We supply a big appliance brand, and they want a new robot for their middle price range: a laser-guided robot vacuum that also mops. It's for people in flats and houses with hard floors, rugs and pets. Expect about 100,000 a year. They reopen the price every year, so cost matters a lot. I want a design that is cheap to repeat and quick to put together, not one we have to rescue at each round of talks. It still has to look and feel like a mid-range machine.

It has to get under furniture with 105 mm of clearance and stay within 390 mm across, not counting soft bristles. Keep it under 4 kg so anyone can carry it upstairs. It should get over 15 mm door sills and rug edges, travel at 0.25 m/s or better, and clean along skirting boards. It must not drive down the stairs. The brand will print 2,700 Pa of suction and two hours on a charge at the lowest suction, so those two are fixed. It needs room for at least 300 ml of dust and 150 ml of water, and owners must be able to empty both without turning the robot over. Hair has to come off the main brush without tools. The laser must be Class 1, because children and cats will stare at it.

The brand already has a charging dock and won't change it. It gives 20 V on two sprung contacts 84 mm apart, which reach pads 9 to 10 mm above the floor, and it calls the robot with 38 kHz infrared. Their repair shops must be able to change the battery. How you make it and who you buy from is up to you.

## Design

**What the floor asks**

At 3.3 kg (estimated) the robot weighs 32 N. About 6 N rests on a front caster and 3 N on the mop, which leaves about 11 N on each drive wheel. The hard cases are:
- a 15 mm sill
- a full tank behind the wheels
- hair in the roller
- a laser head that turns 39,600 times per two-hour charge (330 rpm × 120 min)

**Where everything goes**

The drive wheels stand on the centre line, 230 mm apart, so the round body turns on the spot. The roller lies just behind that line, the battery and main board ahead of it, and the tank at the rear. The laser must look over the body, whose rim is at 77 mm. Its beam is at 82.3 mm and the turret ends at 95 mm.

| Choice | Taken | Alternative, and why it loses |
|---|---|---|
| Dust and water | One tank that slides out at the rear | A bin lifted from the top: the raised roller leaves about 24 mm below the deck, so 450 ml needs 190 cm², where the laser unit sits |
| Drive wheels | Sprung trailing arms, 27 mm of drop | Fixed wheels: with the 10 mm belly resting on a 15 mm sill, they hang 5 mm in the air |
| Link to the laser head | Two concentric coils for power, light on the axis for data | Slip rings rub on every one of those turns |
| Side brush gears | The same four gears as the wheels | Its own smaller train needs four more moulds; sharing makes 300,000 of each gear a year |

**Getting over 15 mm**

The bumper's underside is at 16 mm, so the sill passes beneath it. The cover's edge, sloped at 23°, lifts the nose to belly height. A 22° skid on the caster fork then leads the sill down to the caster wheel, whose 12 mm radius could not climb it alone. The roller guard has a 30° ramp, and the roller frame can rise 6°, or 7 mm at the roller.

A drive wheel of 35 mm radius on a 15 mm edge needs 11 N × 28.7 mm = 0.32 N·m. With a full tank and no mop, each wheel bears about 16 N and needs 0.46 N·m. The drive gives 0.5 N·m at its peak, which is close on estimated weights: if it stalls in the test, the current limit must rise. On a sharp edge, a smooth tyre's grip would run out before torque: it would need a friction of 28.7 / 20 = 1.4, more than TPE gives. So the tread's gaps run straight across the tyre, and its blocks hook over the edge; a straight edge would never drop into staggered gaps. The edge meets the tyre 55° round from its lowest point. There a square edge enters a gap, 3.2 mm wide at its narrower end, by 3.2 / (tan 35° + tan 55°) = 1.5 mm, and the block above comes down on the sill's top. Before release this must be tested until the robot climbs a sharp 15 mm sill; the straight gaps may be louder on hard floors.

Each arm's spring pulls 10.4 N (0.29 N/mm × 36 mm) at 43 mm above the pivot. That gives 7.5 N at the tyre, 60 mm away. The body's weight therefore holds the arm on its upper stop. At full drop the spring gives only about 3.4 N plus the arm's own weight.

**Drives**

| Axis | Needed | Given |
|---|---|---|
| Wheel | About 5 N of push in all, for carpet and mop drag (estimate) | 0.15 N·m each, or 8.6 N together; 51.7:1 gives 85 rpm, 0.31 m/s |
| Roller | 0.06 N·m, 0.25 in hair (estimate) | 12 W motor through 7.3:1, 1,200 rpm |
| Side brush | 0.04 N·m (estimate) | 2 W motor through 51.7:1, 170 rpm |
| Laser head | 3 mN·m (estimate) | 0.3 W motor, 6:1 round belt, 330 rpm |

At 0.5 N·m the last wheel stage carries 0.5 / 0.0192 = 26 N on teeth of module 0.8 that are 4.6 mm wide. That is about 24 MPa with a form factor of 0.3, which acetal and PA6 bear for short peaks: they yield at about 65 and, when moist, 40 MPa. The controller limits the current to hold that peak.

**The way of the dirt**

The side brush reaches 54 mm past the body. Six silicone blades in a V sweep dirt to the middle, over a rubber lip and up a duct that narrows to 56 mm. A foam collar lets the frame float against the fixed throat. In the tank, a flap keeps dust from falling back out. Air leaves through a pleated filter, the fan, and open slots in the right flank.

The roller guard snaps off by hand and the roller slides out of its square socket.

**Water and the nose**

The water (0.18 kg) and perhaps 0.1 kg of dust sit about 125 mm behind the axle, a moment of 35 kg·mm. Three steel plates weigh 0.27 kg in all, 135 mm ahead, and give 36 kg·mm. It is dead weight, but plain blanked plate is a cheap way to keep the caster on the floor.

The mop holder hangs on two hooks. Its springs give 1.1 N each (0.21 N/mm × 5.1 mm), and with its own weight the cloth presses with about 3 N.

**Pieces and processes**

At 100,000 a year moulds pay for nearly everything. They ask for walls near 2 mm, 0.6° of draft, and radii inside corners. Faces where the steel shuts on itself along the pull lean 3.5°.

| Pieces | Material | Process |
|---|---|---|
| Chassis, shells, bumper, tank, housings, arms, roller frame and guard, laser base, rotor and head | ABS | Injection moulding; slides for side openings |
| Lid, dust lid, sensor windows | PC | Injection moulding; lid painted |
| Turret hood | PC-ABS | Injection moulding, painted |
| Gears | Acetal against PA6 | Injection moulding |
| Caster wheel; caster fork | Acetal; PA6 | Injection moulding |
| Brush hub | PP | Injection moulding, drilled for tufts |
| Tyres | TPE | Moulded over the wheel |
| Roller sleeve, keypad, seals, flap, plug | Silicone | Pressed |
| Roller core | ABS | Sawn from extruded tube |
| Foam seals, mop cloth | Foam, microfibre | Die-cut |
| Ballast | S235, zinc-plated | Blanked |
| Charging contacts | Brass C260, nickel-plated | Progressive die |
| Turret cap | Aluminium 5052 | Blanked, anodised |
| Caster stem | C10C steel | Cold-headed |
| Springs | Spring steel; stainless 304 where wet | Coiled |

**Bought parts and leads**

We buy the motors, blower, pump, ranging module, sensors, bearings, bushes and a 14.4 V, 3,500 mAh pack. Four floor sensors watch for stairs, and a switch at each arm reports a dropped wheel.

One main board sits above the battery. Sockets of the same series and pin count share a pin-out, so no lead fits where it does harm. The laser unit's main lead and the button board's lead have slack loops for lifting the top shell. The water tubes stay at the left rear, away from the boards.

**Building it and opening it**

1. Fit the caster, contacts, sensors and pump to the chassis.
2. Lower in the wheel modules, roller frame, duct, fan, side drive and ballast.
3. Add the board, then the bumper, then the top shell with its laser unit and buttons. Six screws from below hold it.
4. Put in the battery and the bottom cover, then the roller, guard, side brush and tank.

To change the battery, a shop takes out the tank and side brush, undoes seven screws and unplugs the pack. The cover carries no lead.

**Check against the brief**

| Target | Verdict |
|---|---|
| 390 mm across | Met: about 355 mm over the bumper strip and the tank's buttons |
| Under 105 mm | Met: 95 mm |
| Under 4 kg | 3.3 kg estimated; to be weighed |
| 15 mm sills | To be tested, above all on sharp edges: the tread's blocks reach 1.5 mm over them, but their hold there is unproven |
| 0.25 m/s | Met: 0.31 m/s |
| Skirting boards | Met on the right side only, where the bristles reach 187 mm from the middle and the bumper strip 177 mm, so it must follow walls on that side |
| Stairs | To be tested: four sensors at the front and sides, none at the rear, so it may reverse only over floor it has just crossed |
| 2,700 Pa | Not shown: the fan is rated at just 2,700 Pa, and less will reach the floor. The brand must say where it measures; anywhere upstream of the fan's inlet needs a stronger fan |
| Two hours | To be tested: 50.4 Wh / 23 W gives 2.2 h at the lowest suction; 1.5 h at the middle setting (33 W). Cells of 3,200 mAh and the same size cost less, but their 46 Wh would give just 2.0 h, with no reserve for an ageing pack. The 23 W is an estimate and must be measured: a tenth more would use up the gain |
| 300 ml dust, 150 ml water | Met: about 390 ml, and 180 ml up to the filler's lower edge |
| Emptying upright | Met: the tank slides out |
| Hair, no tools | Met for the roller; the side brush has one screw |
| Class 1 laser | Specified for the bought module; its maker must show a report to IEC 60825-1 that also holds with the head stopped |
| Dock | Met as drawn: pads 84 mm apart at 9.4 mm, infrared receiver at the front. The tolerances from caster to pad must still be added up, as only 0.4 mm is left above the lower limit |
| Battery change | Met: eight screws, with the side brush's, and one plug |
| Mid-range look and feel | Painted lid and hood, chromed rings; the brand has yet to judge a sample |
| Cost | Not costed: quotes and a timed trial build are needed before a price is agreed |

Weak spots:
- With a full tank and the mop left off, only about 1.5 N is estimated to stay on the caster. If the nose lifts as it starts, it needs a fourth ballast plate.
- The mop cannot lift itself off rugs, so the owner must take it off for carpet. This stays open until the brand agrees; otherwise the mop needs a lift.
- The shared gears are stronger and bulkier than the side brush needs.

design.py (build123d, millimetres) builds the pieces and their assembly, and ends with product, the parts list, where each made piece names the folder of its shop programs. Its other words: bodies: what moves as one, the first standing still; joins: how the copies of a body hold; joints: a tree, each at 0 in the pose drawn; stops: copies that meet at the end of a range; couples: gears, screws, belts and cables; followers: pushed along until they touch; rolls: how it runs on the floor; springs: their two ends; cables: drawn only; order: each copy with the way it comes from, and how far; show: about six seconds of the product at work; along: threaded on before the wire is fixed; bends: pressed aside as the other moves; limbs: a latch, tab or flap that bends as part of its piece; yearly: how many are made in a year; spec: the ratings, loads, sizes and flows of such a product; drives: what moves each axis. Part 1 of 4:

FILE: design.py
"""Laser robot vacuum and mop. +y is forward, +x the robot's right; angles in plan count from +x toward the front."""

import collections
import functools
import math

from build123d import *


# ---- Moulding and screws
WALL, DRAFT, LAND = 2.2, 0.6, 2.9
CORNER, RIB_ROOT, SHUT_OFF = 1, 0.5, 3.5  # radii inside between walls and at the foot of ribs; the lean of faces along which the mould's halves shut on each other
PILOT, CLEAR, BOSS = 2.3, 3.2, 6.4  # for thread-forming screws 2.9
SMALL_PILOT, SMALL_CLEAR, SMALL_BOSS = 1.75, 2.4, 5.4  # for thread-forming screws 2.2
TINY_PILOT = 1.55  # for thread-forming screws 2
SENSOR_HOOK, SENSOR_HOOK_W = 10.2, 5.5  # from a floor sensor's middle to its hooks, and their width
GUARD_HOOK_W, GUARD_RISE, MOP_HOOK_W, MOP_RISE = 7, 0.6, 8.5, 0.35  # barbs that lean 45 and 60 degrees: each lets go at a pull of 7 to 20 N

# ---- Body
BODY_R, LID_R, FRONT_R = 175, 164, 169
COVER_Z, COVER_TOP, FLOOR_Z, FLOOR_TOP, BOSS_TOP = 10, 12.8, 16, 19, 25
RIM_Z, DECK_Z, LID_Z, LID_TOP, TOP_Z = 71, 72.5, 74.5, 76.5, 77
GAP_Y, BULKHEAD_Y, TANK_Y = -7.5, -88.5, -90
LID_GATE, VESTIGE = (0, 60), 0.6  # and the room that a gate's vestige takes
GRILLE_Z, GRILLE_PITCH, GRILLE_SLOTS, GRILLE_SLOT = 26, 7, 6, 3
GRILLE_FRONT, GRILLE_OPEN_TO, GRILLE_REAR = -19, -54, -83
FRONT_TOP, SHELF_X, SHELF_Y, SHELF_TOP, TOWER_TOP = 68.3, 100, -125, 18.4, 62.5

# ---- Bumper
BUMPER_Y, BUMPER_END, BUMPER_TRAVEL = 2, -3, 4
BUMPER_SWAY, BUMPER_YAW, TAB_SLANT = 2.5, 0.7, 25  # it floats sideways and rocks, so that the side that is hit trips first
STRIP_Z, STRIP_TOP, STRIP_END = 17, 30, 6
WINDOW_W, WINDOW_H, WINDOW_Z, WINDOW_BEVEL, WINDOW_SUNK = 12, 24, 44, 22, 0.6
WINDOW_ANGLES = (20, 90)  # wall sensor and dock receiver
TAB_Z, TAB_TOP, FRONT_GUIDE, SIDE_GUIDE = 68.5, 70.5, (75, 136), (158, 4)
LEVER_AT, LEVER_NOSE, LEVER_Z, LEVER_SEAT, LEVER_EYE = (105, 112), (-28, 13), 69.5, 103, (115, 90)
NOSE_R, LEVER_STOP = 3, (100.8, 94)

# ---- Turret and buttons
TURRET_R, TURRET_TOP, FOOT_R, RING_R, CAP_R, CAP_T = 40.5, 95, 43.5, 46, 39, 0.6
SCAN_Z, SCAN_H, SCAN_LONG, SCAN_SHORT = 82.3, 6.4, 62, 41
ISLAND_Y, ISLAND_L, ISLAND_W, BEZEL, KEY_PITCH = 128.5, 45, 23, 2, 21
KEY_BOARD_Z, KEY_SCREW_X = 65.4, 19

# ---- Laser unit
LASER_Z, LASER_SCREW_R, LASER_SEAT_Z, BEARING_Z, ROTOR_Z, BELT_Z, HEAD_Z = 50, 40, 65, 54, 63.5, 66.5, 67.5
LASER_MOTOR_Y, LASER_MOTOR_Z, HEAD_R, HEAD_TOP = -47, 60.9, 32, 90.5
DRUM_R, PULLEY_R, BELT_D, HEAD_SCREW_R, HEAD_SCREW_ANGLES = 29.25, 4.25, 1.5, 21.5, (30, 150, 270)
INDEX_R, INDEX_TEETH, RANGER_Y, RANGER_SCREW_X, COIL_LEAD = 26, 15, -6, 14, (0, 5.4)
INDEX_SIZE, INDEX_TOOTH, ZERO_TOOTH, HUB_ROOF = (5, 6.8), 4.5, 2, ROTOR_Z - 2.6

# ---- Gear train of the wheels and the side brush: module, pinion, wheel
STAGES = ((0.5, 12, 42), (0.6, 13, 48), (0.8, 12, 48))
SHIFT, BACKLASH = 0.3, 0.2  # both in modules
SPANS = [m * (a + b) / 2 for m, a, b in STAGES]
SECOND_U, FIRST_U, MOTOR_U = SPANS[2], SPANS[2] + SPANS[1], sum(SPANS)  # from the output
CASE_R, CASE_NOSE_R, CASE_H, CASE_WALL, PLATE = 22.4, 13.5, 13.3, 1.8, 2
KEY_FROM, KEY_TO, KEY_D, FLATS, MOTOR_HOLES = -7.3, -14.3, 7.6, 6, 8.5
PIN_L, PIN_GRIP = 14, 3  # the idlers' pins, shut in between two blind holes
FIRST_PIN_Z, SECOND_PIN_Z, SECOND_PIN_BOSS = 0.6, -1, 11

# ---- Wheels
WHEEL_X, WHEEL_R, WHEEL_W, WHEEL_RIM_R, TREAD_BLOCKS = 115, 35, 18, 30.5, 22
ARM_X, ARM_RISE, ARM_DROP = 125.3, 11, 26
PIVOT, HORN, HORN_STOP_Y = (60, 25), (65, 68), 41.3  # y, z
PIVOT_BORE = 3.95  # drilled, tight on the pin
ARM_SCREWS = ((-18, 50.5), (33, 21.5), (64.5, 56.5))  # y, z
ROOF_Z, ROOF_TOP, HOUSING_X, HOUSING_FRONT = 60.3, 62.5, (84, 102, 147.6), 71.5
HOUSING_SCREWS = ((138, -34), (95, 22), (139, 76.7))
SPRING_X, ANCHOR_Y, FINGER_T = ARM_X + CASE_H + PLATE / 2, -20, 3
DROP_SWITCH, SWITCH_Z, PLUNGER_OUT, PLUNGER_TRAVEL = (ARM_X + FINGER_T / 2, 41.5), 67.2, 3, 2.5  # it trips at 24 of the arm's 26 degrees
SWITCH_W, SWITCH_HOLES = 5.8, ((3.25, 5), (-3.25, 5))  # subminiature microswitch: two holes 6.5 apart

# ---- Caster
CASTER_Y, CASTER_TRAIL, CASTER_R, CASTER_W, FORK_R, WELL_ROOF, STEM_TOP = 138, 8, 12, 16, 21, 33, 45
SKID_Z, SKID_FLAT, SKID_ANGLE, CASTER_AXLE_L = 4, 10, 22, 24

# ---- Roller
ROLLER_Y, ROLLER_R, ROLLER_HALF, TUNNEL_R, ROLLER_FLOAT = -12, 19, 83, 22.5, 6
FRAME_Z, FRAME_LEFT, FRAME_RIGHT, FRAME_PIVOT, FRAME_ARM_Z = 13, -86.2, 91.2, (-78, 24), 19.8
FRAME_PIN_X, FRAME_PIN_L, REST_X, LIFT_STOP_X, FRAME_GATE = 83, 14, 70, 60, (0, -72)
MOUTH_Y, MOUTH_HALF, MOUTH_Z, MOUTH_TOP, DUCT_HALF = -78.8, 30, 28, 46, 46
ROLLER_STAGES = ((0.7, 12, 44), (0.8, 15, 30))
ROLLER_SPANS = [m * (a + b) / 2 for m, a, b in ROLLER_STAGES]
ROLLER_TRAIN = 145  # from the roller back and up to its motor
DRIVE_SCREWS, DRIVE_COVER_SCREW, ROLLER_MOTOR_HOLES = ((-4, 43), (12.5, 19)), (-54.5, 27), 8  # y, z
GUARD_Z, GUARD_RAMP, GUARD_RAMP_FOOT, GUARD_FRONT, SADDLE_X, CAP_SCREW = 3.5, 30, 4.5, 16, 94, (95, -68.5)
FRONT_HOOK_X, FRONT_CATCH, REAR_HOOK_X, REAR_CATCH = 45, 20, 64, FRAME_Z + PLATE
GUARD_TONGUES = [(FRAME_RIGHT - 3.1, ROLLER_Y + dy) for dy in (-13, 13)]

# ---- Side brush
BRUSH_AT, BRUSH_R, BRUSH_ANGLE, BRUSH_Z = (100, 101.5), 87, 30, 7
BRUSH_DROOP, HUB_SPLIT = 8, 6  # the floor bends the bristles' tips up by 4 mm
SIDE_Z, SIDE_TURN = 21.4, 164
SIDE_SCREWS, SIDE_EARS = ((12, 21.7), (24, -20), (71.5, 0)), ((45, 19.5), (-26.5, 5))

# ---- Air and water
FAN_AT, FAN_Z, FAN_TOP, FAN_DUCT_Z, FAN_DUCT_TOP, FAN_DUCT_SCREWS = (68, -51), 48.5, 70.5, 30, 46, ((42.5, -72), (98, -54))
OUTLET_X, OUTLET_Z, FILTER_X, FILTER_Z, FILTER_DEPTH = (50, 85), (32, 44), (39, 99), (23, 61), 28
PLENUM, PLEATS, PLEAT_DEPTH, SEAL_SUNK, FLAP_T, FLAP_BUTTON = 6.5, 22, 18, 0.5, 0.8, (12, 52.3)
PUMP_AT, PORT_Z, INLET_PORT_Y, DRIP_AT, VALVE_AT = (-116, -68), 54, -72, (-54, -64), (-70, 26)
SPEAKER_AT, HALL_AT = (-158, -34), (-20, 58)

# ---- Tank and mop
TANK_Z, TANK_FLOOR, TANK_RIM, TANK_TOP = 18.6, 20.6, 68.5, 70.5
LATCH_Y, LATCH_Z, LATCH_W, LATCH_H, LATCH_PROUD = -106.5, 41, 18, 40, 2.5
LATCH_X, LATCH_TRAVEL, POCKET_X, DIVIDER_X, FILL_AT = 122, 3, 109, -35, (-72, -118)
LATCH_TAIL_Y, LATCH_GUIDE_Y, LATCH_PADS, WELD_H = LATCH_Y - 11.5, LATCH_Y + LATCH_W / 2 + 0.1, (LATCH_Y - 5.5, LATCH_Y + 5.5), 0.4
MOP_R, MOP_FRONT, MOP_Z, MOP_HOOK, MOP_SPRING, MOP_DROP, MOP_LIFT = 157, -48, 3, (113.5, LATCH_Y), (107, LATCH_Y), 1, 4.5

# ---- Electrics and what is screwed to the floor
BATTERY_Y, BATTERY_SIZE, BATTERY_ROOF = 62, (134, 38, 19.5), 34.4
BOARD_Z, BOARD_T, BOARD_X, BOARD_Y, BOARD_CORNER = 42, 1.6, 80, (25, 100), 2
BOARD_POSTS, BOARD_BOSS, BATTERY_LEAD = ((72, 31), (-72, 31), (-72, 94), (28, 94)), (58, 76), (-62, 64)
COUPLER_AT, COUPLER_Z, COUPLER_SIZE = (-76.2, BATTERY_LEAD[1]), 21, (9.9, 7.4, 24.8)  # Molex Micro-Fit 3.0, three pins, in the roof beside the pack
CONTACT_AT, CONTACT_W, CONTACT_L, CONTACT_T, CONTACT_BRIM = (42, 133), 20, 14, 0.5, 8
TAG_W, TAG_TOP = 2.8, 27  # tab for a Faston receptacle 2.8 x 0.5
CLIFF_AT = ((48, 149, -18), (-48, 149, 18), (155, 28, 90), (-155, 28, 90))  # x, y, angle
OPTICAL_AT, SENSOR_TOP = (-22, 107), 30
SENSOR_R, INFRARED_Z, INFRARED_SIZE = 164.5, WINDOW_Z - 12, (5, 12, 22)
BALLAST_AT, BALLAST_SIZE, BALLAST_T, BALLAST_PLATES, BALLAST_SCREWS = (0, 135), (54, 46), 5, 3, ((14, 127), (-14, 127))
BALLAST_Z = WELL_ROOF + WALL  # stacked on the caster's well, so that a full tank doesn't lift the nose
BALLAST_TOP = BALLAST_Z + BALLAST_PLATES * BALLAST_T


def pair(*points):
    """The points and their images on the left side."""
    return [(side * x, y) for x, y in points for side in (1, -1)]


def polar(radius, angle, about=(0, 0)):
    return about[0] + radius * math.cos(math.radians(angle)), about[1] + radius * math.sin(math.radians(angle))


def side_point(u, v):
    """A point of the side brush's gear case, in plan."""
    return polar(v, SIDE_TURN + 90, polar(u, SIDE_TURN, BRUSH_AT))


TOWERS = pair(FRONT_GUIDE, SIDE_GUIDE, (140, -61))
COVER_SCREWS = [*pair((133, -75), (52, 27), (90, 133)), (0, 102)]
LASER_SCREWS = [polar(LASER_SCREW_R, a) for a in (45, 135, 225, 315)]
AXLE, ROLLER_AT = (0, WHEEL_R), (ROLLER_Y, ROLLER_R)
ARM_SECOND, ARM_FIRST, ARM_MOTOR = (polar(u, ARM_RISE, AXLE) for u in (SECOND_U, FIRST_U, MOTOR_U))
ROLLER_IDLER, ROLLER_MOTOR = (polar(u, ROLLER_TRAIN, ROLLER_AT) for u in (ROLLER_SPANS[1], sum(ROLLER_SPANS)))
FLOOR_SENSORS = (*CLIFF_AT, (*OPTICAL_AT, 0))
SWITCH_SEAT, SWITCH_SCREWS = SWITCH_Z - SWITCH_W / 2, [(DROP_SWITCH[0] + across, DROP_SWITCH[1] - back) for across, back in SWITCH_HOLES]
NOSE_AT = LEVER_AT[0] + LEVER_NOSE[0], LEVER_AT[1] + LEVER_NOSE[1]
CONTACT_TAG, CONTACT_SCREW = (CONTACT_AT[0] - (CONTACT_W - CONTACT_T) / 2, CONTACT_AT[1]), (CONTACT_AT[0] + (CONTACT_W + CONTACT_BRIM) / 2, CONTACT_AT[1])
ROLLER_LIFTED = polar(math.dist(FRAME_PIVOT, ROLLER_AT), ROLLER_FLOAT - math.degrees(math.atan2(FRAME_PIVOT[1] - ROLLER_R, ROLLER_Y - FRAME_PIVOT[0])), FRAME_PIVOT)
ACROSS_Y = Plane(origin=(0, 0, 0), x_dir=(1, 0, 0), z_dir=(0, -1, 0))  # sketches in x and z, pulled rearward


# ================================================================ Sketches and features


def rect(x0, x1, y0, y1, r=0):
    with BuildSketch() as sketch:
        with Locations(((x0 + x1) / 2, (y0 + y1) / 2)):
            RectangleRounded(abs(x1 - x0), abs(y1 - y0), r) if r else Rectangle(abs(x1 - x0), abs(y1 - y0))
    return sketch.sketch


def pad(at, w, h, r=0, angle=0):
    return Pos(*at) * Rot(0, 0, angle) * rect(-w / 2, w / 2, -h / 2, h / 2, r)


def disc(d, *centres):
    with BuildSketch() as sketch:
        with Locations(*(centres or [(0, 0)])):
            Circle(d / 2)
    return sketch.sketch


def stadium(at, length, width, angle=0):
    with BuildSketch() as sketch:
        with Locations(at):
            SlotOverall(length, width, rotation=angle)
    return sketch.sketch


def polygon(*points, r=0):
    with BuildSketch() as sketch:
        with BuildLine():
            Polyline(*points, close=True)
        make_face()
        if r:
            fillet(sketch.vertices(), r)
    return sketch.sketch


def link(a, ra, b, rb):
    """Two circles and the tangents between them."""
    way = math.degrees(math.atan2(b[1] - a[1], b[0] - a[0]))
    lean = math.degrees(math.acos((ra - rb) / math.dist(a, b)))
    with BuildSketch() as sketch:
        with BuildLine():
            ThreePointArc(polar(ra, way + lean, a), polar(ra, way + 180, a), polar(ra, way - lean, a))
            Line(polar(ra, way - lean, a), polar(rb, way - lean, b))
            ThreePointArc(polar(rb, way - lean, b), polar(rb, way, b), polar(rb, way + lean, b))
            Line(polar(rb, way + lean, b), polar(ra, way + lean, a))
        make_face()
    return sketch.sketch


def both(sketch):
    """The sketch and its image on the left side."""
    return sketch + [face if face.normal_at().Z > 0 else -face for face in sketch.mirror(Plane.YZ).faces()]


def ahead(y):
    return rect(-200, 200, y, 200)


def behind(y):
    return rect(-200, 200, -200, y)


def teeth(module, count, shift):
    """Involute teeth of 20 degrees, the first on +x."""
    pressure, involute = math.radians(20), lambda a: math.tan(a) - a
    base, root, tip = module * count / 2 * math.cos(pressure), module * (count / 2 - 1.25 + shift), module * (count / 2 + 1 + shift)
    half = lambda r: math.degrees((math.pi / 2 + 2 * shift * math.tan(pressure) - BACKLASH / 2) / count + involute(pressure) - involute(math.acos(min(base / r, 1))))
    foot, step, edges = max(base, root), 360 / count, []
    waist = (foot + tip) / 2
    for k in range(count):
        at = lambda r, side, k=k: polar(r, k * step + side * half(r))
        edges += [Edge.make_three_point_arc(at(foot, s), at(waist, s), at(tip, s)) for s in (-1, 1)]
        edges += [Edge.make_line(at(tip, -1), at(tip, 1)), Edge.make_line(at(root, 1), at(root, -1, (k + 1) % count))]
        edges += [Edge.make_line(at(root, s), at(foot, s)) for s in (-1, 1) if foot > root]
    face = Face(Wire(edges))
    return Sketch([face if face.normal_at().Z > 0 else -face])


def prism(sketch, z0, z1, draft=DRAFT, on=Plane.XY, r=0):
    """The sketch, extruded from z0 to z1 above a plane; its sides lean in by the draft on the way, and r rounds the edges at its end."""
    start, way, solids = on.offset(z0), on.z_dir * math.copysign(1, z1 - z0), []
    for face in sketch.faces():
        solid = Solid.extrude(start.location * face, way * abs(z1 - z0))
        sides = [f for f in solid.faces() if abs(f.normal_at().dot(way)) < 0.01]
        solid = solid.draft(sides, Plane(start.origin, z_dir=way), draft) if draft else solid
        solids.append(solid.fillet(r, solid.faces().sort_by(Axis(start.origin, way))[-1].edges()) if r else solid)
    return solids


def pull(sketch, z0, z1, draft=DRAFT, on=Plane.XY, mode=Mode.ADD, r=0):
    """Feature: a drafted extrusion."""
    add(prism(sketch, z0, z1, draft, on, r), mode=mode)


def cut(sketch, z0, z1, draft=DRAFT, on=Plane.XY, r=0):
    """Feature: a drafted pocket, widest at z0."""
    pull(sketch, z0, z1, draft, on, Mode.SUBTRACT, r)


def stand(sketch, z0, z1, root, r=0):
    """Feature: drafted ribs, bosses or wells that stand on a level face, with a fillet of radius root round their feet."""
    for solid in prism(sketch, z0, z1, r=r):
        ground = prism(rect(-250, 250, -250, 250), z0, 2 * z0 - z1, 0)[0]
        solid += ground
        add(solid.fillet(root, [edge for edge in inside_corners(solid) if level(z0)(edge @ 0.5)]) - ground)


def inside_corners(piece):
    """The edges at which two faces meet in a hollow angle."""
    sides = collections.defaultdict(list)
    for face in piece.faces():
        for edge in face.edges():
            sides[edge].append(face.normal_at(edge @ 0.5))
    return [edge for edge, (first, *others) in sides.items() if others and first.cross(others[0]).dot(edge % 0.5) < -0.4]


def blend(piece, radius, where=lambda at: True):
    """Feature: fillets in the inside corners that the piece has so far, or in those whose middle meets a condition."""
    fillet([edge for edge in inside_corners(piece) if where(edge @ 0.5)], radius)


def level(*heights):
    """The condition that a point lies at one of these heights."""
    return lambda at: any(abs(at.Z - z) < 0.01 for z in heights)


def bore(d, centres, z0, z1, on=Plane.XY):
    """Feature: plain holes."""
    cut(disc(d, *centres), z0, z1, 0, on)


def pilot(d, centres, mouth, end, on=Plane.XY):
    """Feature: cored holes for thread-forming screws, a little wider at the mouth."""
    cut(disc(d + 0.1, *centres), mouth, end, DRAFT, on)


def lead_in(d, centres, mouth, depth, on=Plane.XY):
    """Feature: a chamfer at the mouth of holes that go on from there by the depth's sign."""
    cut(disc(d + 2 * abs(depth), *centres), mouth, mouth + 1.2 * depth, 45, on)


def seat(d, centre, shoulder, mouth):
    """Feature: the seat of a bush or bearing, a straight land at the shoulder behind a drafted lead-in."""
    land = shoulder + math.copysign(LAND, mouth - shoulder)
    bore(d - 0.05, [centre], shoulder, land)
    cut(disc(d + 0.8, centre), mouth, land, 3)


def spin(profile, at=(0, 0), mode=Mode.ADD):
    """Feature: a profile in r and z, revolved about an upright axis."""
    revolve(Pos(*at) * Plane.XZ.location * profile, Axis((*at, 0), (0, 0, 1)), mode=mode)


def hook(at, angle, foot, catch, width, rise=0):
    """Feature: an upright snap hook, whose barb points along the angle and catches at the given height; with a rise, a pull by hand frees it. It tapers from this width at its foot, as the steel under its barb does."""
    tip = catch + rise
    profile = polygon((-1.6, foot), (-0.2, foot), (0, catch - rise / 2), (0.9, tip), (0.9, tip + 0.5), (-0.3, tip + 2.5), (-1.2, tip + 2.5))
    arm = prism(profile, -width, width, 0, ACROSS_Y)[0] & prism(rect(-4, 4, -width / 2, width / 2), foot, tip + 3, SHUT_OFF)[0]
    add(Pos(*at) * Rot(0, 0, angle) * arm)


def hook_window(at, angle, width):
    """The opening under a hook, through which the mould forms its barb."""
    return Pos(*at) * Rot(0, 0, angle) * rect(-0.2, 2.4, -width / 2, width / 2)


def barb_steel(at, angle, under, foot, tip, width):
    """The steel that rises through a hook's window to its barb. Its sides lean with the hook's, and its back lies within the hook's arm."""
    post = Pos(*at) * Rot(0, 0, angle) * rect(-1.45, 2.4, -width / 2, width / 2)
    return [*prism(hook_window(at, angle, width), under, foot, 0), *prism(post, foot, tip, SHUT_OFF)]


def mirrored(piece, about=Plane.XY):
    with BuildPart() as image:
        add(piece)
        mirror(about=about, mode=Mode.REPLACE)
    return image.part


def flat(sketch, thickness):
    """A piece cut from sheet."""
    with BuildPart() as piece:
        extrude(sketch, thickness)
    return piece.part


# ================================================================ Body


def grille_slots(y0, y1):
    """The six slots of a flank between two places, seen from the side."""
    return Sketch() + [rect(y0, y1, z - GRILLE_SLOT / 2, z + GRILLE_SLOT / 2) for z in (GRILLE_Z + k * GRILLE_PITCH for k in range(GRILLE_SLOTS))]


def bulkhead_openings():
    """Throat, fan inlet, latch windows, water inlet and Hall sensor's seat, seen from behind."""
    throat = rect(-MOUTH_HALF + 2, MOUTH_HALF - 2, MOUTH_Z, MOUTH_TOP - 2, 2)
    latches = both(rect(LATCH_X - LATCH_TRAVEL - 0.7, LATCH_X + 2.3, LATCH_Z - 6.5, LATCH_Z + 6.5))
    return throat + rect(*OUTLET_X, *OUTLET_Z, 2) + latches + disc(6, VALVE_AT, HALL_AT)


def seal_seats():
    """Outlines of the two foam seals that the tank bears on, seen from behind."""
    return rect(-MOUTH_HALF - 4, MOUTH_HALF + 4, MOUTH_Z - 6, MOUTH_TOP + 4, 3), rect(FILTER_X[0] - 4, FILTER_X[1] + 4, FILTER_Z[0] - 3.5, FILTER_Z[1] + 4, 3)


def at_windows(sketch):
    """A sketch with x outward from the middle of an infrared sensor, behind each of the bumper's windows."""
    return Sketch() + [Rot(0, 0, angle) * Pos(SENSOR_R, 0) * sketch for angle in WINDOW_ANGLES]


def exhaust_wall(t):
    """The wall that leads the fan's air round the right wheel to the grille."""
    x0, x1, y = 105.5, 150, -43
    return rect(x0 - t / 2, x0 + t / 2, BULKHEAD_Y + 1.2, y) + rect(x0 - t / 2, x1, y - t / 2, y + t / 2) + rect(x1 - t / 2, x1 + t / 2, y - t / 2, GAP_Y - 2) + rect(x1 - t / 2, 167.3, GAP_Y - 0.8 - t, GAP_Y - 0.8)


def wheel_opening():
    return both(rect(HOUSING_X[1] + WALL, ARM_X + 1, -37.6, 37.6) + rect(ARM_X - 0.8, HOUSING_X[2] - WALL, -26.6, 60))


def roller_opening(rear):
    return rect(-101.8, 99.3, rear, 17.4) + duct_plan(-2.5, 1.5) - rect(90, 100, 16.4, 20)


def cliff_pads(w, h):
    return Sketch() + [pad((x, y), w, h, 2, angle) for x, y, angle in FLOOR_SENSORS]


def sensor_openings():
    """For the floor sensors' noses, and for the steel that forms their hooks' barbs."""
    return cliff_pads(17, 7) + [pad((x, y), 2 * SENSOR_HOOK + 0.4, SENSOR_HOOK_W, 0, angle) for x, y, angle in FLOOR_SENSORS]


def make_chassis():
    length, width, _ = BATTERY_SIZE
    deep, half = INFRARED_SIZE[0] / 2, INFRARED_SIZE[1] / 2
    well = lambda t, r: rect(COUPLER_AT[0] - 5.4 - 0.75 * t, length / 2 + 0.4 + t, BATTERY_Y - width / 2 - 0.4 - t, BATTERY_Y + width / 2 + 0.4 + t, r)
    mounts, ears, caps = pair(*HOUSING_SCREWS), [side_point(*p) for p in SIDE_EARS], pair(CAP_SCREW)
    cap_z, spigot_top = FRAME_PIVOT[1] + 2.2, BALLAST_TOP - 0.8
    bosses = ((ears, SIDE_Z + 5.6), (caps, cap_z), (FAN_DUCT_SCREWS, FAN_DUCT_Z))
    with BuildPart() as chassis:
        # Tub: the flanks show, the front wall stands behind the bumper
        spin(polygon((0, FLOOR_Z), (BODY_R - 0.2, FLOOR_Z), (BODY_R, RIM_Z), (0, RIM_Z)))
        pull(rect(-200, 200, BULKHEAD_Y, GAP_Y), FLOOR_Z, RIM_Z, 0, mode=Mode.INTERSECT)
        cut(ahead(GAP_Y - 0.6), RIM_Z, FLOOR_Z)
        pull(disc(2 * FRONT_R) & ahead(GAP_Y - 2), FLOOR_Z, FRONT_TOP)
        cut((disc(2 * BODY_R - 5) & rect(-200, 200, BULKHEAD_Y + 2, GAP_Y - 2.6)) + (disc(2 * FRONT_R - 5.8) & ahead(GAP_Y - 4)), RIM_Z, FLOOR_TOP)
        blend(chassis, 1.3, lambda at: at.Y < GAP_Y - 1 or at.Z < FLOOR_TOP + 1)  # half the wall
        # Exhaust chamber, with a notch for the fan's outlet
        pull(exhaust_wall(2.6) + rect(160, 172.8, GAP_Y - 3.4, GAP_Y - 0.8), FLOOR_TOP, RIM_Z)
        blend(chassis, CORNER, lambda at: at.Y < GAP_Y - 1.5 or at.Z < FLOOR_TOP + 1)
        cut(rect(100, 110, -86.2, -63), RIM_Z, FAN_Z)
        # Grilles: open slots ahead, blind grooves behind
        for side in (1, -1):
            cut(grille_slots(GRILLE_FRONT, GRILLE_OPEN_TO), side * 160, side * 180, 0, Plane.YZ)
            add([groove - prism(disc(2 * BODY_R - 2), 0, TOP_Z, 0)[0] for groove in prism(grille_slots(GRILLE_OPEN_TO, GRILLE_REAR), side * 140, side * 180, 0, Plane.YZ)], mode=Mode.SUBTRACT)
        # Shelf, stops and bulkhead for the tank
        pull(rect(-SHELF_X, SHELF_X, SHELF_Y, BULKHEAD_Y + 8, 6) & behind(BULKHEAD_Y), FLOOR_Z, SHELF_TOP, 0)
        blend(chassis, CORNER, level(SHELF_TOP))
        pull(both(rect(109, 111, 28, 58)), -BULKHEAD_Y, -TANK_Y, 0, ACROSS_Y)
        cut(bulkhead_openings(), -BULKHEAD_Y, -BULKHEAD_Y - 3, 0, ACROSS_Y)
        cut(Sketch() + seal_seats(), -BULKHEAD_Y, -BULKHEAD_Y - SEAL_SUNK, 0, ACROSS_Y)
        # Pockets that aim the wall sensor and the dock receiver, each with a ledge and a window
        cut(at_windows(rect(-2, 8, -half - 0.6, half + 0.6)), RIM_Z, INFRARED_Z + 18)
        pull(at_windows(rect(-deep - 1.8, 2, -half - 1.8, half + 1.8) - rect(-deep, 3, -half, half) - rect(-9, -deep, 2.5, 9)), FLOOR_TOP, INFRARED_Z + 13)
        pull(at_windows(rect(-deep - 0.5, 2, -0.8, 0.8)), FLOOR_TOP, INFRARED_Z)
        # Battery and caster wells
        stand(well(2.6, 3), FLOOR_TOP, BATTERY_ROOF + WALL, CORNER, r=WALL)
        stand(disc(2 * FORK_R + 7, (0, CASTER_Y)), FLOOR_TOP, WELL_ROOF + WALL, CORNER, r=WALL)
        pull(rect(-half - 1.7, half + 1.7, CASTER_Y, SENSOR_R - deep + 0.4), FLOOR_TOP, WELL_ROOF + WALL)
        stand(disc(9, (0, CASTER_Y)), WELL_ROOF + WALL, STEM_TOP, CORNER)
        # Towers, posts and bosses
        pull(disc(SMALL_BOSS, *pair(CONTACT_SCREW)), FLOOR_TOP, BOSS_TOP - 1)
        stand(disc(11.4, *TOWERS), FLOOR_TOP, TOWER_TOP, CORNER)
        stand(disc(7.4, *BOARD_POSTS), FLOOR_TOP, BOARD_Z, CORNER)
        stand(disc(BOSS, BOARD_BOSS), BATTERY_ROOF + WALL, BOARD_Z, RIB_ROOT)
        pull(disc(BOSS, *BALLAST_SCREWS), BALLAST_Z, spigot_top)  # the ballast's plates go over these, and stand proud of them
        for centres, top in (*bosses, (COVER_SCREWS, BOSS_TOP)):
            stand(disc(BOSS, *centres), FLOOR_TOP, top, RIB_ROOT)
        pull(disc(BOSS, *mounts), FLOOR_TOP, BOSS_TOP)  # the wheel housings' ears go over these down to the floor
        # Cross wall, ribs, and the wall that keeps the pump from the left wheel
        stand(rect(-82, 82, 20, 22.4) + rect(-150, -104, -44.3, -41.9), FLOOR_TOP, 39.5, RIB_ROOT)
        stand(both(Sketch() + [rect(x - 1, x + 1, 21, BATTERY_Y - width / 2 - 2) for x in (12, 36, 61)]), FLOOR_TOP, 33, RIB_ROOT)
        stand(Sketch() + [rect(x - 0.9, x + 0.9, BATTERY_Y + width / 2 + 2, y) for x, y in ((-60, 124), (-42, 124), (12, 118))], FLOOR_TOP, BOSS_TOP - 0.5, RIB_ROOT)
        # Stops at both ends of the wheel arms' pins
        pull(both(pad((HOUSING_X[0] - 1.5, PIVOT[0]), 1.8, 8) + pad((HOUSING_X[2] + 2.5, PIVOT[0]), 1.8, 8)), FLOOR_TOP, PIVOT[1] + 3)
        # Saddles of the roller frame, with a stop beyond each pin
        pull(both(pad((SADDLE_X, FRAME_PIVOT[0] + 1), 3.4, 13)), FLOOR_TOP, cap_z)
        notch = disc(4.3, FRAME_PIVOT) + pad((FRAME_PIVOT[0], cap_z), 4.3, 4.4)
        cut(notch, -100, 100, 0, Plane.YZ)
        pull(both(pad((FRAME_PIN_X + FRAME_PIN_L + 1.2, FRAME_PIVOT[0]), 1.8, 8)), FLOOR_TOP, cap_z - 0.3)
        # Cradles for the pump and the speaker, guides and hooks for the floor sensors
        stand(disc(25.8, PUMP_AT) - disc(22.1, PUMP_AT), FLOOR_TOP, 30, RIB_ROOT)
        pull(pad(SPEAKER_AT, 10, 32) - pad(SPEAKER_AT, 6.2, 28.4) - pad((SPEAKER_AT[0] - 4, SPEAKER_AT[1]), 6, 20), FLOOR_TOP, 36)
        pull(Sketch() + [pad(polar(5.5, angle + turn, (x, y)), 15, 1.6, 0, angle) for x, y, angle in FLOOR_SENSORS for turn in (90, -90)], FLOOR_TOP, 23)
        for x, y, angle in FLOOR_SENSORS:
            for turn in (0, 180):
                hook(polar(SENSOR_HOOK, angle + turn, (x, y)), angle + turn + 180, FLOOR_TOP, SENSOR_TOP + 0.1, SENSOR_HOOK_W)
        # Cores and openings from below
        add(prism(well(0, 0.5) - pad((-length / 2 - 1.4, BATTERY_Y - width / 2), 2, 14), FLOOR_Z, BATTERY_ROOF)[0] & prism(well(0, 0), FLOOR_Z, BATTERY_ROOF, r=CORNER)[0], mode=Mode.SUBTRACT)
        pull(disc(BOSS, BOARD_BOSS), BATTERY_ROOF, BATTERY_ROOF - 1)  # keeps the screw's tip from the pack
        cut(disc(2 * FORK_R + 2.6, (0, CASTER_Y)), FLOOR_Z, WELL_ROOF, r=CORNER)
        cut(disc(7.6, *TOWERS), FLOOR_Z, TOWER_TOP - WALL)
        cut(disc(3.8, *BOARD_POSTS), FLOOR_Z, BOARD_Z - 9)
        cut(wheel_opening() + roller_opening(-44) + sensor_openings() + disc(15, BRUSH_AT) + disc(5, DRIP_AT) + both(pad(CONTACT_TAG, 1.5, TAG_W + 0.6)), FLOOR_Z, FLOOR_TOP, 0)
        cut(at_windows(rect(-deep - 0.3, deep + 0.3, -half - 0.3, half + 0.3) + rect(0, 8, -4.2, 4.2)), INFRARED_Z + 18, INFRARED_Z)
        cut(pad(COUPLER_AT, COUPLER_SIZE[0] + 0.3, COUPLER_SIZE[1] + 0.3), BATTERY_ROOF - 2 * CORNER, BATTERY_ROOF + WALL, 0)
        for centres, top in (*bosses, (mounts, BOSS_TOP)):
            pilot(PILOT, centres, top, FLOOR_Z)
        pilot(PILOT, BOARD_POSTS, BOARD_Z, BOARD_Z - 9)
        pilot(PILOT, [BOARD_BOSS], BOARD_Z, BOARD_Z - 7.2)
        pilot(PILOT, BALLAST_SCREWS, spigot_top, WELL_ROOF)
        pilot(PILOT, COVER_SCREWS, FLOOR_Z, BOSS_TOP)
        pilot(SMALL_PILOT, pair(CONTACT_SCREW), FLOOR_Z, BOSS_TOP - 1)
        bore(CLEAR, TOWERS, FLOOR_Z, TOWER_TOP)
        cut(disc(4.5, (0, CASTER_Y)), WELL_ROOF, STEM_TOP)
    return chassis.part


def cover_dish(inner):
    """The bottom cover's outside, or the room in it."""
    z, wall = COVER_TOP if inner else COVER_Z, WALL * inner
    with BuildPart() as dish:
        for radius, run, plan in ((BODY_R, 15, rect(-200, 200, BULKHEAD_Y + wall, GAP_Y - wall)), (FRONT_R, 12, ahead(GAP_Y - 4))):
            edge = [(radius - 3, FLOOR_Z)] if inner else [(radius, FLOOR_Z - 1), (radius, FLOOR_Z)]
            with BuildPart() as band:
                spin(polygon((0, z), (radius - run - 0.3 * inner, z), *edge, (0, FLOOR_Z)))
                pull(plan, FLOOR_Z, z, mode=Mode.INTERSECT)
    return dish.part


def make_bottom_cover():
    openings = (wheel_opening() + roller_opening(-48) + rect(-110, 110, -37.6, 19.8) + rect(-47, 47, -56, 0)
                + disc(2 * FORK_R + 2.6, (0, CASTER_Y)) + disc(16, BRUSH_AT) + cliff_pads(17.6, 7.6))
    with BuildPart() as room:
        add(cover_dish(True))
        rims = Sketch() + [Face(face.outer_wire().offset_2d(1.6, kind=Kind.INTERSECTION)) for face in openings.faces()]
        ribs = both(rect(72, 73.6, 20, 140) + rect(72, 73.6, -87, -48)) + rect(-125, 125, 35, 36.6) + rect(-92, 92, 87, 88.6) + rect(-126, 126, -76, -74.4) - rect(-83, -69, 56, 86)
        cut(rims + ribs + disc(10.4, *COVER_SCREWS), COVER_TOP, FLOOR_Z)
    with BuildPart() as cover:
        add(cover_dish(False))
        add(room.part, mode=Mode.SUBTRACT)
        cut(openings + both(pad(CONTACT_AT, CONTACT_W + 0.6, CONTACT_L + 0.6)), COVER_Z, FLOOR_Z)
        cut(disc(6.6, *COVER_SCREWS), COVER_Z, FLOOR_Z - 2)
        bore(CLEAR, COVER_SCREWS, COVER_Z, FLOOR_Z)
        bore(5.4, [DRIP_AT], COVER_Z, FLOOR_Z)
        cut(pad((0, BATTERY_Y), 100, 30, 3), COVER_Z, COVER_Z + 0.3, 0)  # seat of the rating plate
    return cover.part


def rim_profile(inner_r, *underside):
    """The rounded rim that the top shell and the bumper share."""
    with BuildSketch() as rim:
        with BuildLine():
            ThreePointArc((BODY_R, RIM_Z), (BODY_R - 2.1, TOP_Z - 1.9), (BODY_R - 6.5, TOP_Z))
            Polyline((BODY_R - 6.5, TOP_Z), (inner_r, TOP_Z), *underside, (BODY_R, RIM_Z))
        make_face()
    return rim.sketch


def island(more):
    return stadium((0, ISLAND_Y), ISLAND_L + 2 * more, ISLAND_W + 2 * more, 90)


def make_top_shell():
    nose_x, key_screws = NOSE_AT[0], pair((KEY_SCREW_X, ISLAND_Y))
    with BuildPart() as shell:
        # Rear rim and deck
        spin(rim_profile(166.5, (166.2, LID_Z), (150, LID_Z), (150, DECK_Z), (167.8, DECK_Z), (168.1, 74.8), (170.6, 74.2), (172.3, 72.6), (172.8, RIM_Z)))
        pull(behind(GAP_Y - 0.6), RIM_Z, TOP_Z, mode=Mode.INTERSECT)
        pull(disc(2 * LID_R), DECK_Z, LID_Z, 0)
        # Ribs that close the bulkhead and the exhaust chamber, and stiffeners
        pull(rect(-142, 142, BULKHEAD_Y, BULKHEAD_Y + 1.5) + exhaust_wall(1.5), DECK_Z, RIM_Z, 0)
        pull(both(rect(48, 49.3, -8, 116) + rect(48, 98, 79, 80.3) + rect(48, 98, 8, 9.3)) + rect(-49, 49, 79, 80.3) + rect(-98, -48, -45, -43.7) + rect(-49.3, -48, -80, 0), DECK_Z, DECK_Z - 3, 0)
        # Bosses; the front four guide the bumper, and their ribs keep it down
        pull(both(pad(FRONT_GUIDE, 18, 1.4) + pad((SIDE_GUIDE[0], SIDE_GUIDE[1] + 3), 1.4, 18)), DECK_Z, TAB_TOP + 0.3, 0)
        pull(disc(BOSS, *TOWERS), DECK_Z, TOWER_TOP)
        pull(disc(4.6, *key_screws), DECK_Z, KEY_BOARD_Z + BOARD_T)
        # Posts that stop the roller frame's lift
        lift_stops = pair((LIFT_STOP_X, ROLLER_LIFTED[0]))
        pull(Sketch() + [pad(at, w, h) for at in lift_stops for w, h in ((6, 1.7), (1.7, 8))], DECK_Z, ROLLER_LIFTED[1] + TUNNEL_R)
        # Fingers that keep the two infrared sensors in their pockets
        pull(at_windows(rect(-4.2, -0.9, -4.5, -2.5)), DECK_Z, INFRARED_Z + INFRARED_SIZE[2] + 0.2)
        # Posts, stops, spring seats and sensor seats of the bumper levers
        pull(disc(3, *pair(LEVER_STOP)), DECK_Z, LEVER_Z - 1.5)
        pull(disc(5, *pair(LEVER_AT)), DECK_Z, LEVER_Z - 2.9)
        pull(both(pad((nose_x, LEVER_SEAT + 2), 8.6, 7) - pad((nose_x, LEVER_SEAT + 4), 5.6, 8)), DECK_Z, LEVER_Z - 3)
        pull(both(pad((LEVER_EYE[0] + 0.7, LEVER_EYE[1]), 9.4, 11) - pad((LEVER_EYE[0] - 1, LEVER_EYE[1]), 10, 8.2)), DECK_Z, DECK_Z - 2.5, 0)
        # Openings and pilot holes
        cut(disc(2 * HEAD_R + 4) + disc(5.4, *LASER_SCREWS) + island(0.2), DECK_Z, LID_Z, 0)
        cut(disc(9, LID_GATE), LID_Z, LID_Z - VESTIGE, 30)  # room for the vestige of the lid's gate
        pilot(PILOT, TOWERS, TOWER_TOP, DECK_Z)
        pilot(SMALL_PILOT, pair(LEVER_AT), LEVER_Z - 2.9, LID_Z - 1)
        pilot(SMALL_PILOT, key_screws, KEY_BOARD_Z + BOARD_T, LID_Z - 1)
    return shell.part


def make_lid():
    with BuildPart() as lid:
        with BuildSketch() as section:
            with BuildLine():
                Polyline((LID_R - 6, LID_TOP), (RING_R + 0.2, LID_TOP), (RING_R + 0.2, LID_Z), (LID_R, LID_Z), (LID_R, LID_TOP - 0.8))
                TangentArc((LID_R - 6, LID_TOP), (LID_R, LID_TOP - 0.8), tangent=(1, 0))
            make_face()
        spin(section.sketch)
        cut(island(BEZEL + 0.15), LID_Z, LID_TOP, 0)
        cut(island(BEZEL + 1.4) + disc(2 * (RING_R + 1.4)), LID_Z, LID_Z + 1.4, 45)  # lead-ins, which clear the gates of bezel and ring
    return lid.part


def make_button_bezel():
    with BuildPart() as bezel:
        pull(island(BEZEL) - island(0.2), LID_Z, TOP_Z, 0)
        chamfer(bezel.edges().group_by(Axis.Z)[-1], 0.5)
    return bezel.part


def make_keypad():
    keys, board_top = [(0, ISLAND_Y + s * KEY_PITCH / 2) for s in (1, -1)], KEY_BOARD_Z + BOARD_T
    with BuildPart() as keypad:
        pull(island(0), board_top, TOP_Z - 0.2, 0)
        fillet(keypad.edges().group_by(Axis.Z)[-1], 0.6)
        # Flange, hollow and the two plungers
        pull(island(2), DECK_Z - 1.2, DECK_Z, 0)
        cut(island(-1), board_top, TOP_Z - 2.2, 0)
        pull(disc(4, *keys), TOP_Z - 2.2, board_top + 5.2, 3)
    return keypad.part


BUTTON_OUTLINE = ((-23, 92), (23, 92), (23, 154), (-23, 154))


def make_button_board():
    with BuildPart() as board:
        pull(polygon(*BUTTON_OUTLINE, r=BOARD_CORNER), 0, BOARD_T, 0)
        bore(SMALL_CLEAR, pair((KEY_SCREW_X, ISLAND_Y)), 0, BOARD_T)
    return board.part


MAIN_OUTLINE = ((-BOARD_X, BOARD_Y[0]), (BOARD_X, BOARD_Y[0]), (BOARD_X, BOARD_Y[1]), (-BOARD_X, BOARD_Y[1]), (-BOARD_X, BATTERY_LEAD[1] + 5), (BATTERY_LEAD[0] + 4, BATTERY_LEAD[1] + 5),
                (BATTERY_LEAD[0] + 4, BATTERY_LEAD[1] - 5), (-BOARD_X, BATTERY_LEAD[1] - 5))


def make_main_board():
    """With a notch for the battery's lead."""
    with BuildPart() as board:
        pull(polygon(*MAIN_OUTLINE, r=BOARD_CORNER), 0, BOARD_T, 0)
        bore(CLEAR, [*BOARD_POSTS, BOARD_BOSS], 0, BOARD_T)
        x, y = SOCKETS["Battery"][2]
        bore(1.7, [(x - 0.55, y + k * PLUGS["VH"][0]) for k in (-1, 0, 1)], 0, BOARD_T)  # pins of the JST VH socket
    return board.part


# ================================================================ Bumper


def window_plane(angle):
    """Square to the bumper at a window, with its origin on the bumper's axis."""
    return Plane(origin=(0, BUMPER_Y, WINDOW_Z), x_dir=(*polar(1, angle + 90), 0), z_dir=(*polar(1, angle), 0))


def window_outline(more=0):
    return stadium((0, 0), WINDOW_H + more, WINDOW_W + more, 90)


def window_room(angle):
    """A window's bevelled opening."""
    return prism(window_outline(), BODY_R, BODY_R - 3.5, WINDOW_BEVEL, window_plane(angle))[0]


def bumper_r(z):
    """The bumper's outer radius at a height."""
    return BODY_R - (TAB_TOP - z) * math.tan(math.radians(DRAFT))


def guide_opening(at):
    """All that a boss of the top shell sweeps in a tab."""
    half = [(BUMPER_SWAY, 0.3 * BUMPER_TRAVEL), (BUMPER_SWAY, 0.7 * BUMPER_TRAVEL), (BUMPER_SWAY - 1, BUMPER_TRAVEL)]
    path = polygon((0, 0), *half, *[(-x, y) for x, y in half[::-1]])
    return Pos(*at) * Face(path.wire().offset_2d(BOSS / 2 + 0.05))


def make_bumper():
    touch = polar(NOSE_R, 90 - TAB_SLANT, NOSE_AT)
    edge = lambda x: (x, touch[1] - (x - touch[0]) * math.tan(math.radians(TAB_SLANT)))
    left, right = FRONT_GUIDE[0] - 10, FRONT_GUIDE[0] + 10
    with BuildPart() as bumper:
        spin(rim_profile(167.6, (167, 76.4), (166.9, TAB_TOP), (166.9, TAB_Z), (168.5, TAB_Z), (168.8, 74.8), (170.6, 74.2), (171.9, 72.6), (172.2, TAB_TOP), (172.8, FLOOR_Z),
                         (bumper_r(FLOOR_Z), FLOOR_Z), (BODY_R, TAB_TOP)), (0, BUMPER_Y))
        cut(polygon((BUMPER_END + 0.6, FLOOR_Z), (BUMPER_END, TAB_TOP), (BUMPER_END + 0.1, TOP_Z), (-200, TOP_Z), (-200, FLOOR_Z)), -200, 200, 0, Plane.YZ)
        # Tabs, which float round the top shell's bosses; the slanted edges of the front two press the levers
        tabs = polygon(edge(left), edge(right), (right, 170), (left, 170), r=1.5) + rect(SIDE_GUIDE[0] - 9, 172, BUMPER_END + 0.8, SIDE_GUIDE[1] + 12, 2)
        pull(both(tabs) & disc(2 * 167.7, (0, BUMPER_Y)), TAB_Z, TAB_TOP, 0)
        cut(Sketch() + [guide_opening(at) for at in pair(FRONT_GUIDE, SIDE_GUIDE)], TAB_Z, TAB_TOP, 0)
        add([window_room(angle) for angle in WINDOW_ANGLES], mode=Mode.SUBTRACT)
    return bumper.part


def make_sensor_window():
    with BuildPart() as window:
        pull(window_outline(-2 * WINDOW_SUNK * math.tan(math.radians(WINDOW_BEVEL))), 0, -1.6, WINDOW_BEVEL)
    return window.part


def make_bumper_strip():
    low, high = bumper_r(STRIP_Z), bumper_r(STRIP_TOP)
    middle = (STRIP_Z + STRIP_TOP) / 2
    with BuildPart() as strip:
        spin(polygon((low, STRIP_Z), (low + 1.2, STRIP_Z + 0.3), (low + 1.3, middle - 2.8), (low + 2.2, middle - 2), (low + 2.2, middle + 2), (low + 1.3, middle + 2.8),
                     (low + 1.2, STRIP_TOP - 0.3), (high, STRIP_TOP)), (0, BUMPER_Y))
        pull(rect(STRIP_END, 200, STRIP_Z - 0.5, STRIP_TOP + 0.5, 5), -200, 200, 0, Plane.YZ, Mode.INTERSECT)
    return strip.part


def make_bumper_lever():
    """The same either way up, so that one mould serves both sides."""
    eye_y = LEVER_EYE[1] - LEVER_AT[1] - 0.5
    with BuildPart() as lever:
        pull(link((0, 0), 4, (LEVER_NOSE[0], LEVER_NOSE[1] - 2), 2) + link((0, 0), 4, (0, eye_y), 2), -1.1, 1.1, 0)
        pull(pad((LEVER_NOSE[0], LEVER_NOSE[1] - 3), 5.6, 5) + disc(2 * NOSE_R, LEVER_NOSE), -1.1, 1.1, 0)
        for way in (1, -1):  # cones, on which the bumper's tab turns the lever off its stop as the top goes on
            pull(disc(2 * NOSE_R, LEVER_NOSE), 1.1 * way, 2.7 * way, 35)
        pull(disc(8.4), -2.7, 2.7, 0)
        pull(rect(0, 6.4, eye_y - 0.6, eye_y + 0.6), -2.2, 2.2, 0)
        pull(disc(3.4, (LEVER_NOSE[0], 0)), 3 - LEVER_NOSE[1], 8.5 - LEVER_NOSE[1], 0, ACROSS_Y)
        bore(5.25, [(0, 0)], -3, 3)
    return lever.part


# ================================================================ Turret and laser unit


def scan_plane(angle):
    return Plane(origin=(0, 0, SCAN_Z), x_dir=(*polar(1, angle + 90), 0), z_dir=(*polar(1, angle), 0))


def scan_slot(angle):
    """The room of one of the turret's four slots."""
    length, inner = (SCAN_LONG, 22) if angle % 180 else (SCAN_SHORT, 32)
    return prism(stadium((0, 0), length + 0.3, SCAN_H), TURRET_R + 1, inner, DRAFT, scan_plane(angle))[0]


def make_turret_hood():
    foot_top = SCAN_Z - SCAN_H / 2 - 0.3
    with BuildPart() as hood:
        spin(polygon((0, TURRET_TOP - CAP_T), (CAP_R + 0.15, TURRET_TOP - CAP_T), (CAP_R + 0.15, TURRET_TOP), (TURRET_R - 0.6, TURRET_TOP), (TURRET_R, TURRET_TOP - 0.6), (TURRET_R + 0.2, foot_top),
                     (FOOT_R - 0.6, foot_top - 0.5), (FOOT_R, foot_top - 1.2), (FOOT_R, LID_Z), (FOOT_R - 1.5, LID_Z), (FOOT_R - 1.6, foot_top - 2.2), (TURRET_R - 2, foot_top - 2.2),
                     (TURRET_R - 2.2, TURRET_TOP - 3.2), (TURRET_R - 2.9, TURRET_TOP - 2.5), (0, TURRET_TOP - 2.5)))
        add([scan_slot(angle) for angle in (0, 90, 180, 270)], mode=Mode.SUBTRACT)
        # Bosses through the deck
        pull(disc(5, *LASER_SCREWS), foot_top - 1, LASER_SEAT_Z + 2)
        pilot(SMALL_PILOT, LASER_SCREWS, LASER_SEAT_Z + 2, foot_top - 2.4)
    return hood.part


def make_turret_cap():
    return flat(disc(2 * CAP_R), CAP_T)


def make_turret_ring():
    with BuildPart() as ring:
        spin(polygon((FOOT_R + 0.3, LID_Z), (RING_R, LID_Z), (RING_R, TOP_Z - 0.4), (RING_R - 0.8, TOP_Z + 0.3), (FOOT_R + 0.3, TOP_Z + 0.3)))
        cut(disc(2 * (FOOT_R + 0.2 + VESTIGE)), LID_Z, LID_Z + 1.5, 3)  # rebate for the hood's gate
    return ring.part

def make_laser_base():
    motor = (0, LASER_MOTOR_Y)
    with BuildPart() as base:
        pull(disc(72), LASER_Z, LASER_Z + 7, 1)
        cut(disc(68.6), LASER_Z + 7, LASER_Z + PLATE, 1, r=CORNER)
        pull(disc(10.4, *LASER_SCREWS), LASER_Z, DECK_Z)
        pull(disc(29.4, motor), LASER_Z, LASER_MOTOR_Z + 1.8)
        pull(disc(36.4), LASER_Z + PLATE, BEARING_Z + 7, 1)
        seat(32.2, (0, 0), BEARING_Z, BEARING_Z + 7)  # bearing 6804, bonded
        cut(disc(29.2), BEARING_Z, LASER_Z + PLATE, 3)
        pull(disc(8), LASER_Z + PLATE, ROTOR_Z - 1)
        blend(base, 0.8, lambda at: level(LASER_Z + PLATE)(at) and math.hypot(at.X, at.Y) < 20)
        pull(pad((0, INDEX_R), INDEX_SIZE[0] + 3, INDEX_SIZE[1] + 3) - pad((0, INDEX_R), INDEX_SIZE[0] + 0.1, INDEX_SIZE[1] + 0.1), LASER_Z + PLATE, LASER_Z + 5)
        cut(disc(25.4, motor), LASER_Z, LASER_MOTOR_Z, r=CORNER)
        cut(disc(6.6, *LASER_SCREWS), LASER_Z, LASER_SEAT_Z)
        cut(disc(5.6, *LASER_SCREWS), DECK_Z, LASER_SEAT_Z + 2)
        bore(SMALL_CLEAR, LASER_SCREWS, LASER_Z, DECK_Z)
        bore(2.2, pair((MOTOR_HOLES, LASER_MOTOR_Y)), LASER_Z, DECK_Z)
        bore(6.5, [motor], LASER_Z, DECK_Z)
        cut(disc(4.6), LASER_Z, HUB_ROOF)
        bore(3.1, [(0, 0)], HUB_ROOF, ROTOR_Z)
        cut(stadium(COIL_LEAD, 4.4, 2.2), LASER_Z, LASER_Z + PLATE + CORNER, 0)
    return base.part


def make_laser_rotor():
    """Its one narrow tooth passes the index sensor when the beam points ahead."""
    with BuildPart() as rotor:
        spin(polygon((8, BEARING_Z), (9.5, BEARING_Z), (9.7, BEARING_Z + 6.7 - LAND), (9.93, BEARING_Z + 7 - LAND), (9.93, BEARING_Z + 7), (11.3, BEARING_Z + 7), (11.5, ROTOR_Z), (HEAD_R - 0.5, ROTOR_Z), (HEAD_R - 0.5, ROTOR_Z + 1.6),
                     (DRUM_R, ROTOR_Z + PLATE), (DRUM_R, HEAD_Z), (DRUM_R - 1.6, HEAD_Z), (DRUM_R - 1.6, ROTOR_Z + PLATE), (8.15, ROTOR_Z + PLATE)))
        pull(Sketch() + [Rot(0, 0, k * 360 / INDEX_TEETH) * pad((0, INDEX_R), INDEX_TOOTH if k else ZERO_TOOTH, 1.3) for k in range(INDEX_TEETH)], ROTOR_Z, ROTOR_Z - 4.5)
        bore(SMALL_CLEAR, [polar(HEAD_SCREW_R, a) for a in HEAD_SCREW_ANGLES], ROTOR_Z, HEAD_Z)
        bore(2.2, pair((RANGER_SCREW_X, RANGER_Y)), ROTOR_Z, HEAD_Z)
    return rotor.part


def head_windows():
    """For the laser and for the lens, seen from behind."""
    return disc(7, (-10, SCAN_Z)) + disc(9, (10, SCAN_Z))


def make_laser_head():
    screws = [polar(HEAD_SCREW_R, a) for a in HEAD_SCREW_ANGLES]
    with BuildPart() as head:
        pull(disc(2 * HEAD_R), HEAD_Z, HEAD_TOP)
        fillet(head.edges().group_by(Axis.Z)[-1], 1.5)
        # Hollow, bosses and windows
        cut(disc(2 * HEAD_R - 3.4), HEAD_Z, HEAD_TOP - 1.7, r=0.8)
        pull(disc(4.4, *screws), HEAD_TOP - 1.7, ROTOR_Z + PLATE)
        pilot(SMALL_PILOT, screws, ROTOR_Z + PLATE, ROTOR_Z + 12)
        cut(head_windows(), -HEAD_R - 1, -25, 0, ACROSS_Y)
    return head.part


def make_laser_pulley():
    with BuildPart() as pulley:
        spin(polygon((0.98, -2.2), (5.6, -2.2), (5.6, -1.3), (PULLEY_R, -0.7), (PULLEY_R, 0.7), (5.6, 1.3), (5.6, 2.2), (0.98, 2.2)))
    return pulley.part


# ================================================================ Gears of the wheels and the side brush


def make_motor_pinion():
    with BuildPart() as pinion:
        pull(teeth(STAGES[0][0], STAGES[0][1], SHIFT), 2.8, 7.6, 0)
        bore(1.95, [(0, 0)], 0, CASE_H)
        lead_in(1.95, [(0, 0)], 2.8, 0.3)
    return pinion.part


def make_first_gear():
    with BuildPart() as gear:
        pull(teeth(STAGES[0][0], STAGES[0][2], -SHIFT), 3.3, 7.1, 0)
        cut(disc(16), 3.3, 5.1, 0)
        pull(disc(6), FIRST_PIN_Z + PIN_GRIP + 0.2, 5.1, 0)
        pull(teeth(STAGES[1][0], STAGES[1][1], SHIFT), 7.1, CASE_H - 0.2, 0)
        bore(2.2, [(0, 0)], 0, CASE_H)
    return gear.part


def make_second_gear():
    with BuildPart() as gear:
        pull(teeth(STAGES[1][0], STAGES[1][2], -SHIFT), 8, 12, 0)
        cut(disc(23), 12, 10, 0)
        pull(disc(6), 10, SECOND_PIN_BOSS - 0.2, 0)
        pull(teeth(STAGES[2][0], STAGES[2][1], SHIFT), 2.2, 8, 0)
        bore(2.2, [(0, 0)], 0, CASE_H)
    return gear.part


def key_outline(more=0):
    """The two flats that turn a wheel or the side brush."""
    return disc(KEY_D + more) & rect(-9, 9, -(FLATS + more) / 2, (FLATS + more) / 2)


def key_socket(mouth, floor):
    """Features: the socket for these flats, with room in its floor for the vestige of the output gear's gate."""
    cut(key_outline(0.1), mouth, floor)
    cut(stadium((0, 0), KEY_D - 0.2, CLEAR + 0.4), floor, floor - VESTIGE, 0)


def make_output_gear():
    """The flats carry the torque; the screw in its end forms its own thread, whose grip locks it."""
    with BuildPart() as gear:
        pull(teeth(STAGES[2][0], STAGES[2][2], -SHIFT), 2.8, 7.4, 0)
        cut(disc(31), 7.4, 5, 0)
        spin(polygon((0, KEY_FROM), (3.82, KEY_FROM), (3.92, 2.5), (5, 2.5), (5, 5), (4, 6), (3.9, 12.8), (2.92, 12.8), (2.88, 16.4), (2.6, 16.8), (0, 16.8)))
        pull(key_outline(-0.1), KEY_FROM, KEY_TO)
        cut(disc(3.2), 16.8, -3)
        pilot(PILOT, [(0, 0)], KEY_TO, 0)
    return gear.part


def case_tub(output, motor, screws, first, second):
    """Features: the tub of a gear case, with the output's bush seat, the idlers' pin holes and the cover's bosses."""
    pull(link(output, CASE_R, motor, CASE_NOSE_R) + disc(SMALL_BOSS, *screws), 0, CASE_H)
    cut(link(output, CASE_R - CASE_WALL + 0.15, motor, CASE_NOSE_R - CASE_WALL + 0.15), CASE_H, PLATE, r=CASE_WALL / 2)
    pull(disc(14.4, output), 0, KEY_FROM + 0.3)
    seat(11, output, -5.7, PLATE)  # bush ISO 2795 8x11x8
    cut(disc(9, output), -5.7, KEY_FROM, 3)
    pull(disc(5, first), PLATE, FIRST_PIN_Z + PIN_GRIP, 0)
    for pin, foot in ((first, FIRST_PIN_Z), (second, SECOND_PIN_Z)):
        pull(disc(5, pin) - disc(25.2, motor), 0, foot - 1.2, 0)
        bore(1.97, [pin], foot, foot + PIN_GRIP)
        lead_in(1.97, [pin], foot + PIN_GRIP, -0.3)
    pilot(SMALL_PILOT, screws, CASE_H, PLATE)


def case_lid(output, motor, screws, first, second):
    """Features: the cover of a gear case, with a spigot that centres it and seats for the bush and the pins."""
    top = CASE_H + PLATE
    pull(link(output, CASE_R - 0.15, motor, CASE_NOSE_R - 0.15) + disc(SMALL_BOSS, *screws), CASE_H, top, 0)
    pull(link(output, CASE_R - CASE_WALL, motor, CASE_NOSE_R - CASE_WALL) - link(output, CASE_R - CASE_WALL - 1, motor, CASE_NOSE_R - CASE_WALL - 1), CASE_H, CASE_H - 0.8, 0)
    pull(disc(12.4, output), top, 18.6)
    bore(8.95, [output], CASE_H, 17)  # seat of bush ISO 2795 6x9x4
    lead_in(8.95, [output], CASE_H, 0.4)
    pull(disc(5, first) - disc(25.2, motor), top, top + 0.8, 0)
    pull(disc(5, second), CASE_H, SECOND_PIN_BOSS, 0)
    for pin, foot, mouth in ((first, FIRST_PIN_Z, CASE_H), (second, SECOND_PIN_Z, SECOND_PIN_BOSS)):
        bore(2.05, [pin], mouth, foot + PIN_L + 0.3)
        lead_in(2.05, [pin], mouth, 0.4)
    bore(SMALL_CLEAR, screws, CASE_H, top)


# ================================================================ Wheel modules; the arm's pieces are drawn in y and z

ARM_MOTOR_SCREWS = [polar(MOTOR_HOLES, ARM_RISE + a, ARM_MOTOR) for a in (90, -90)]
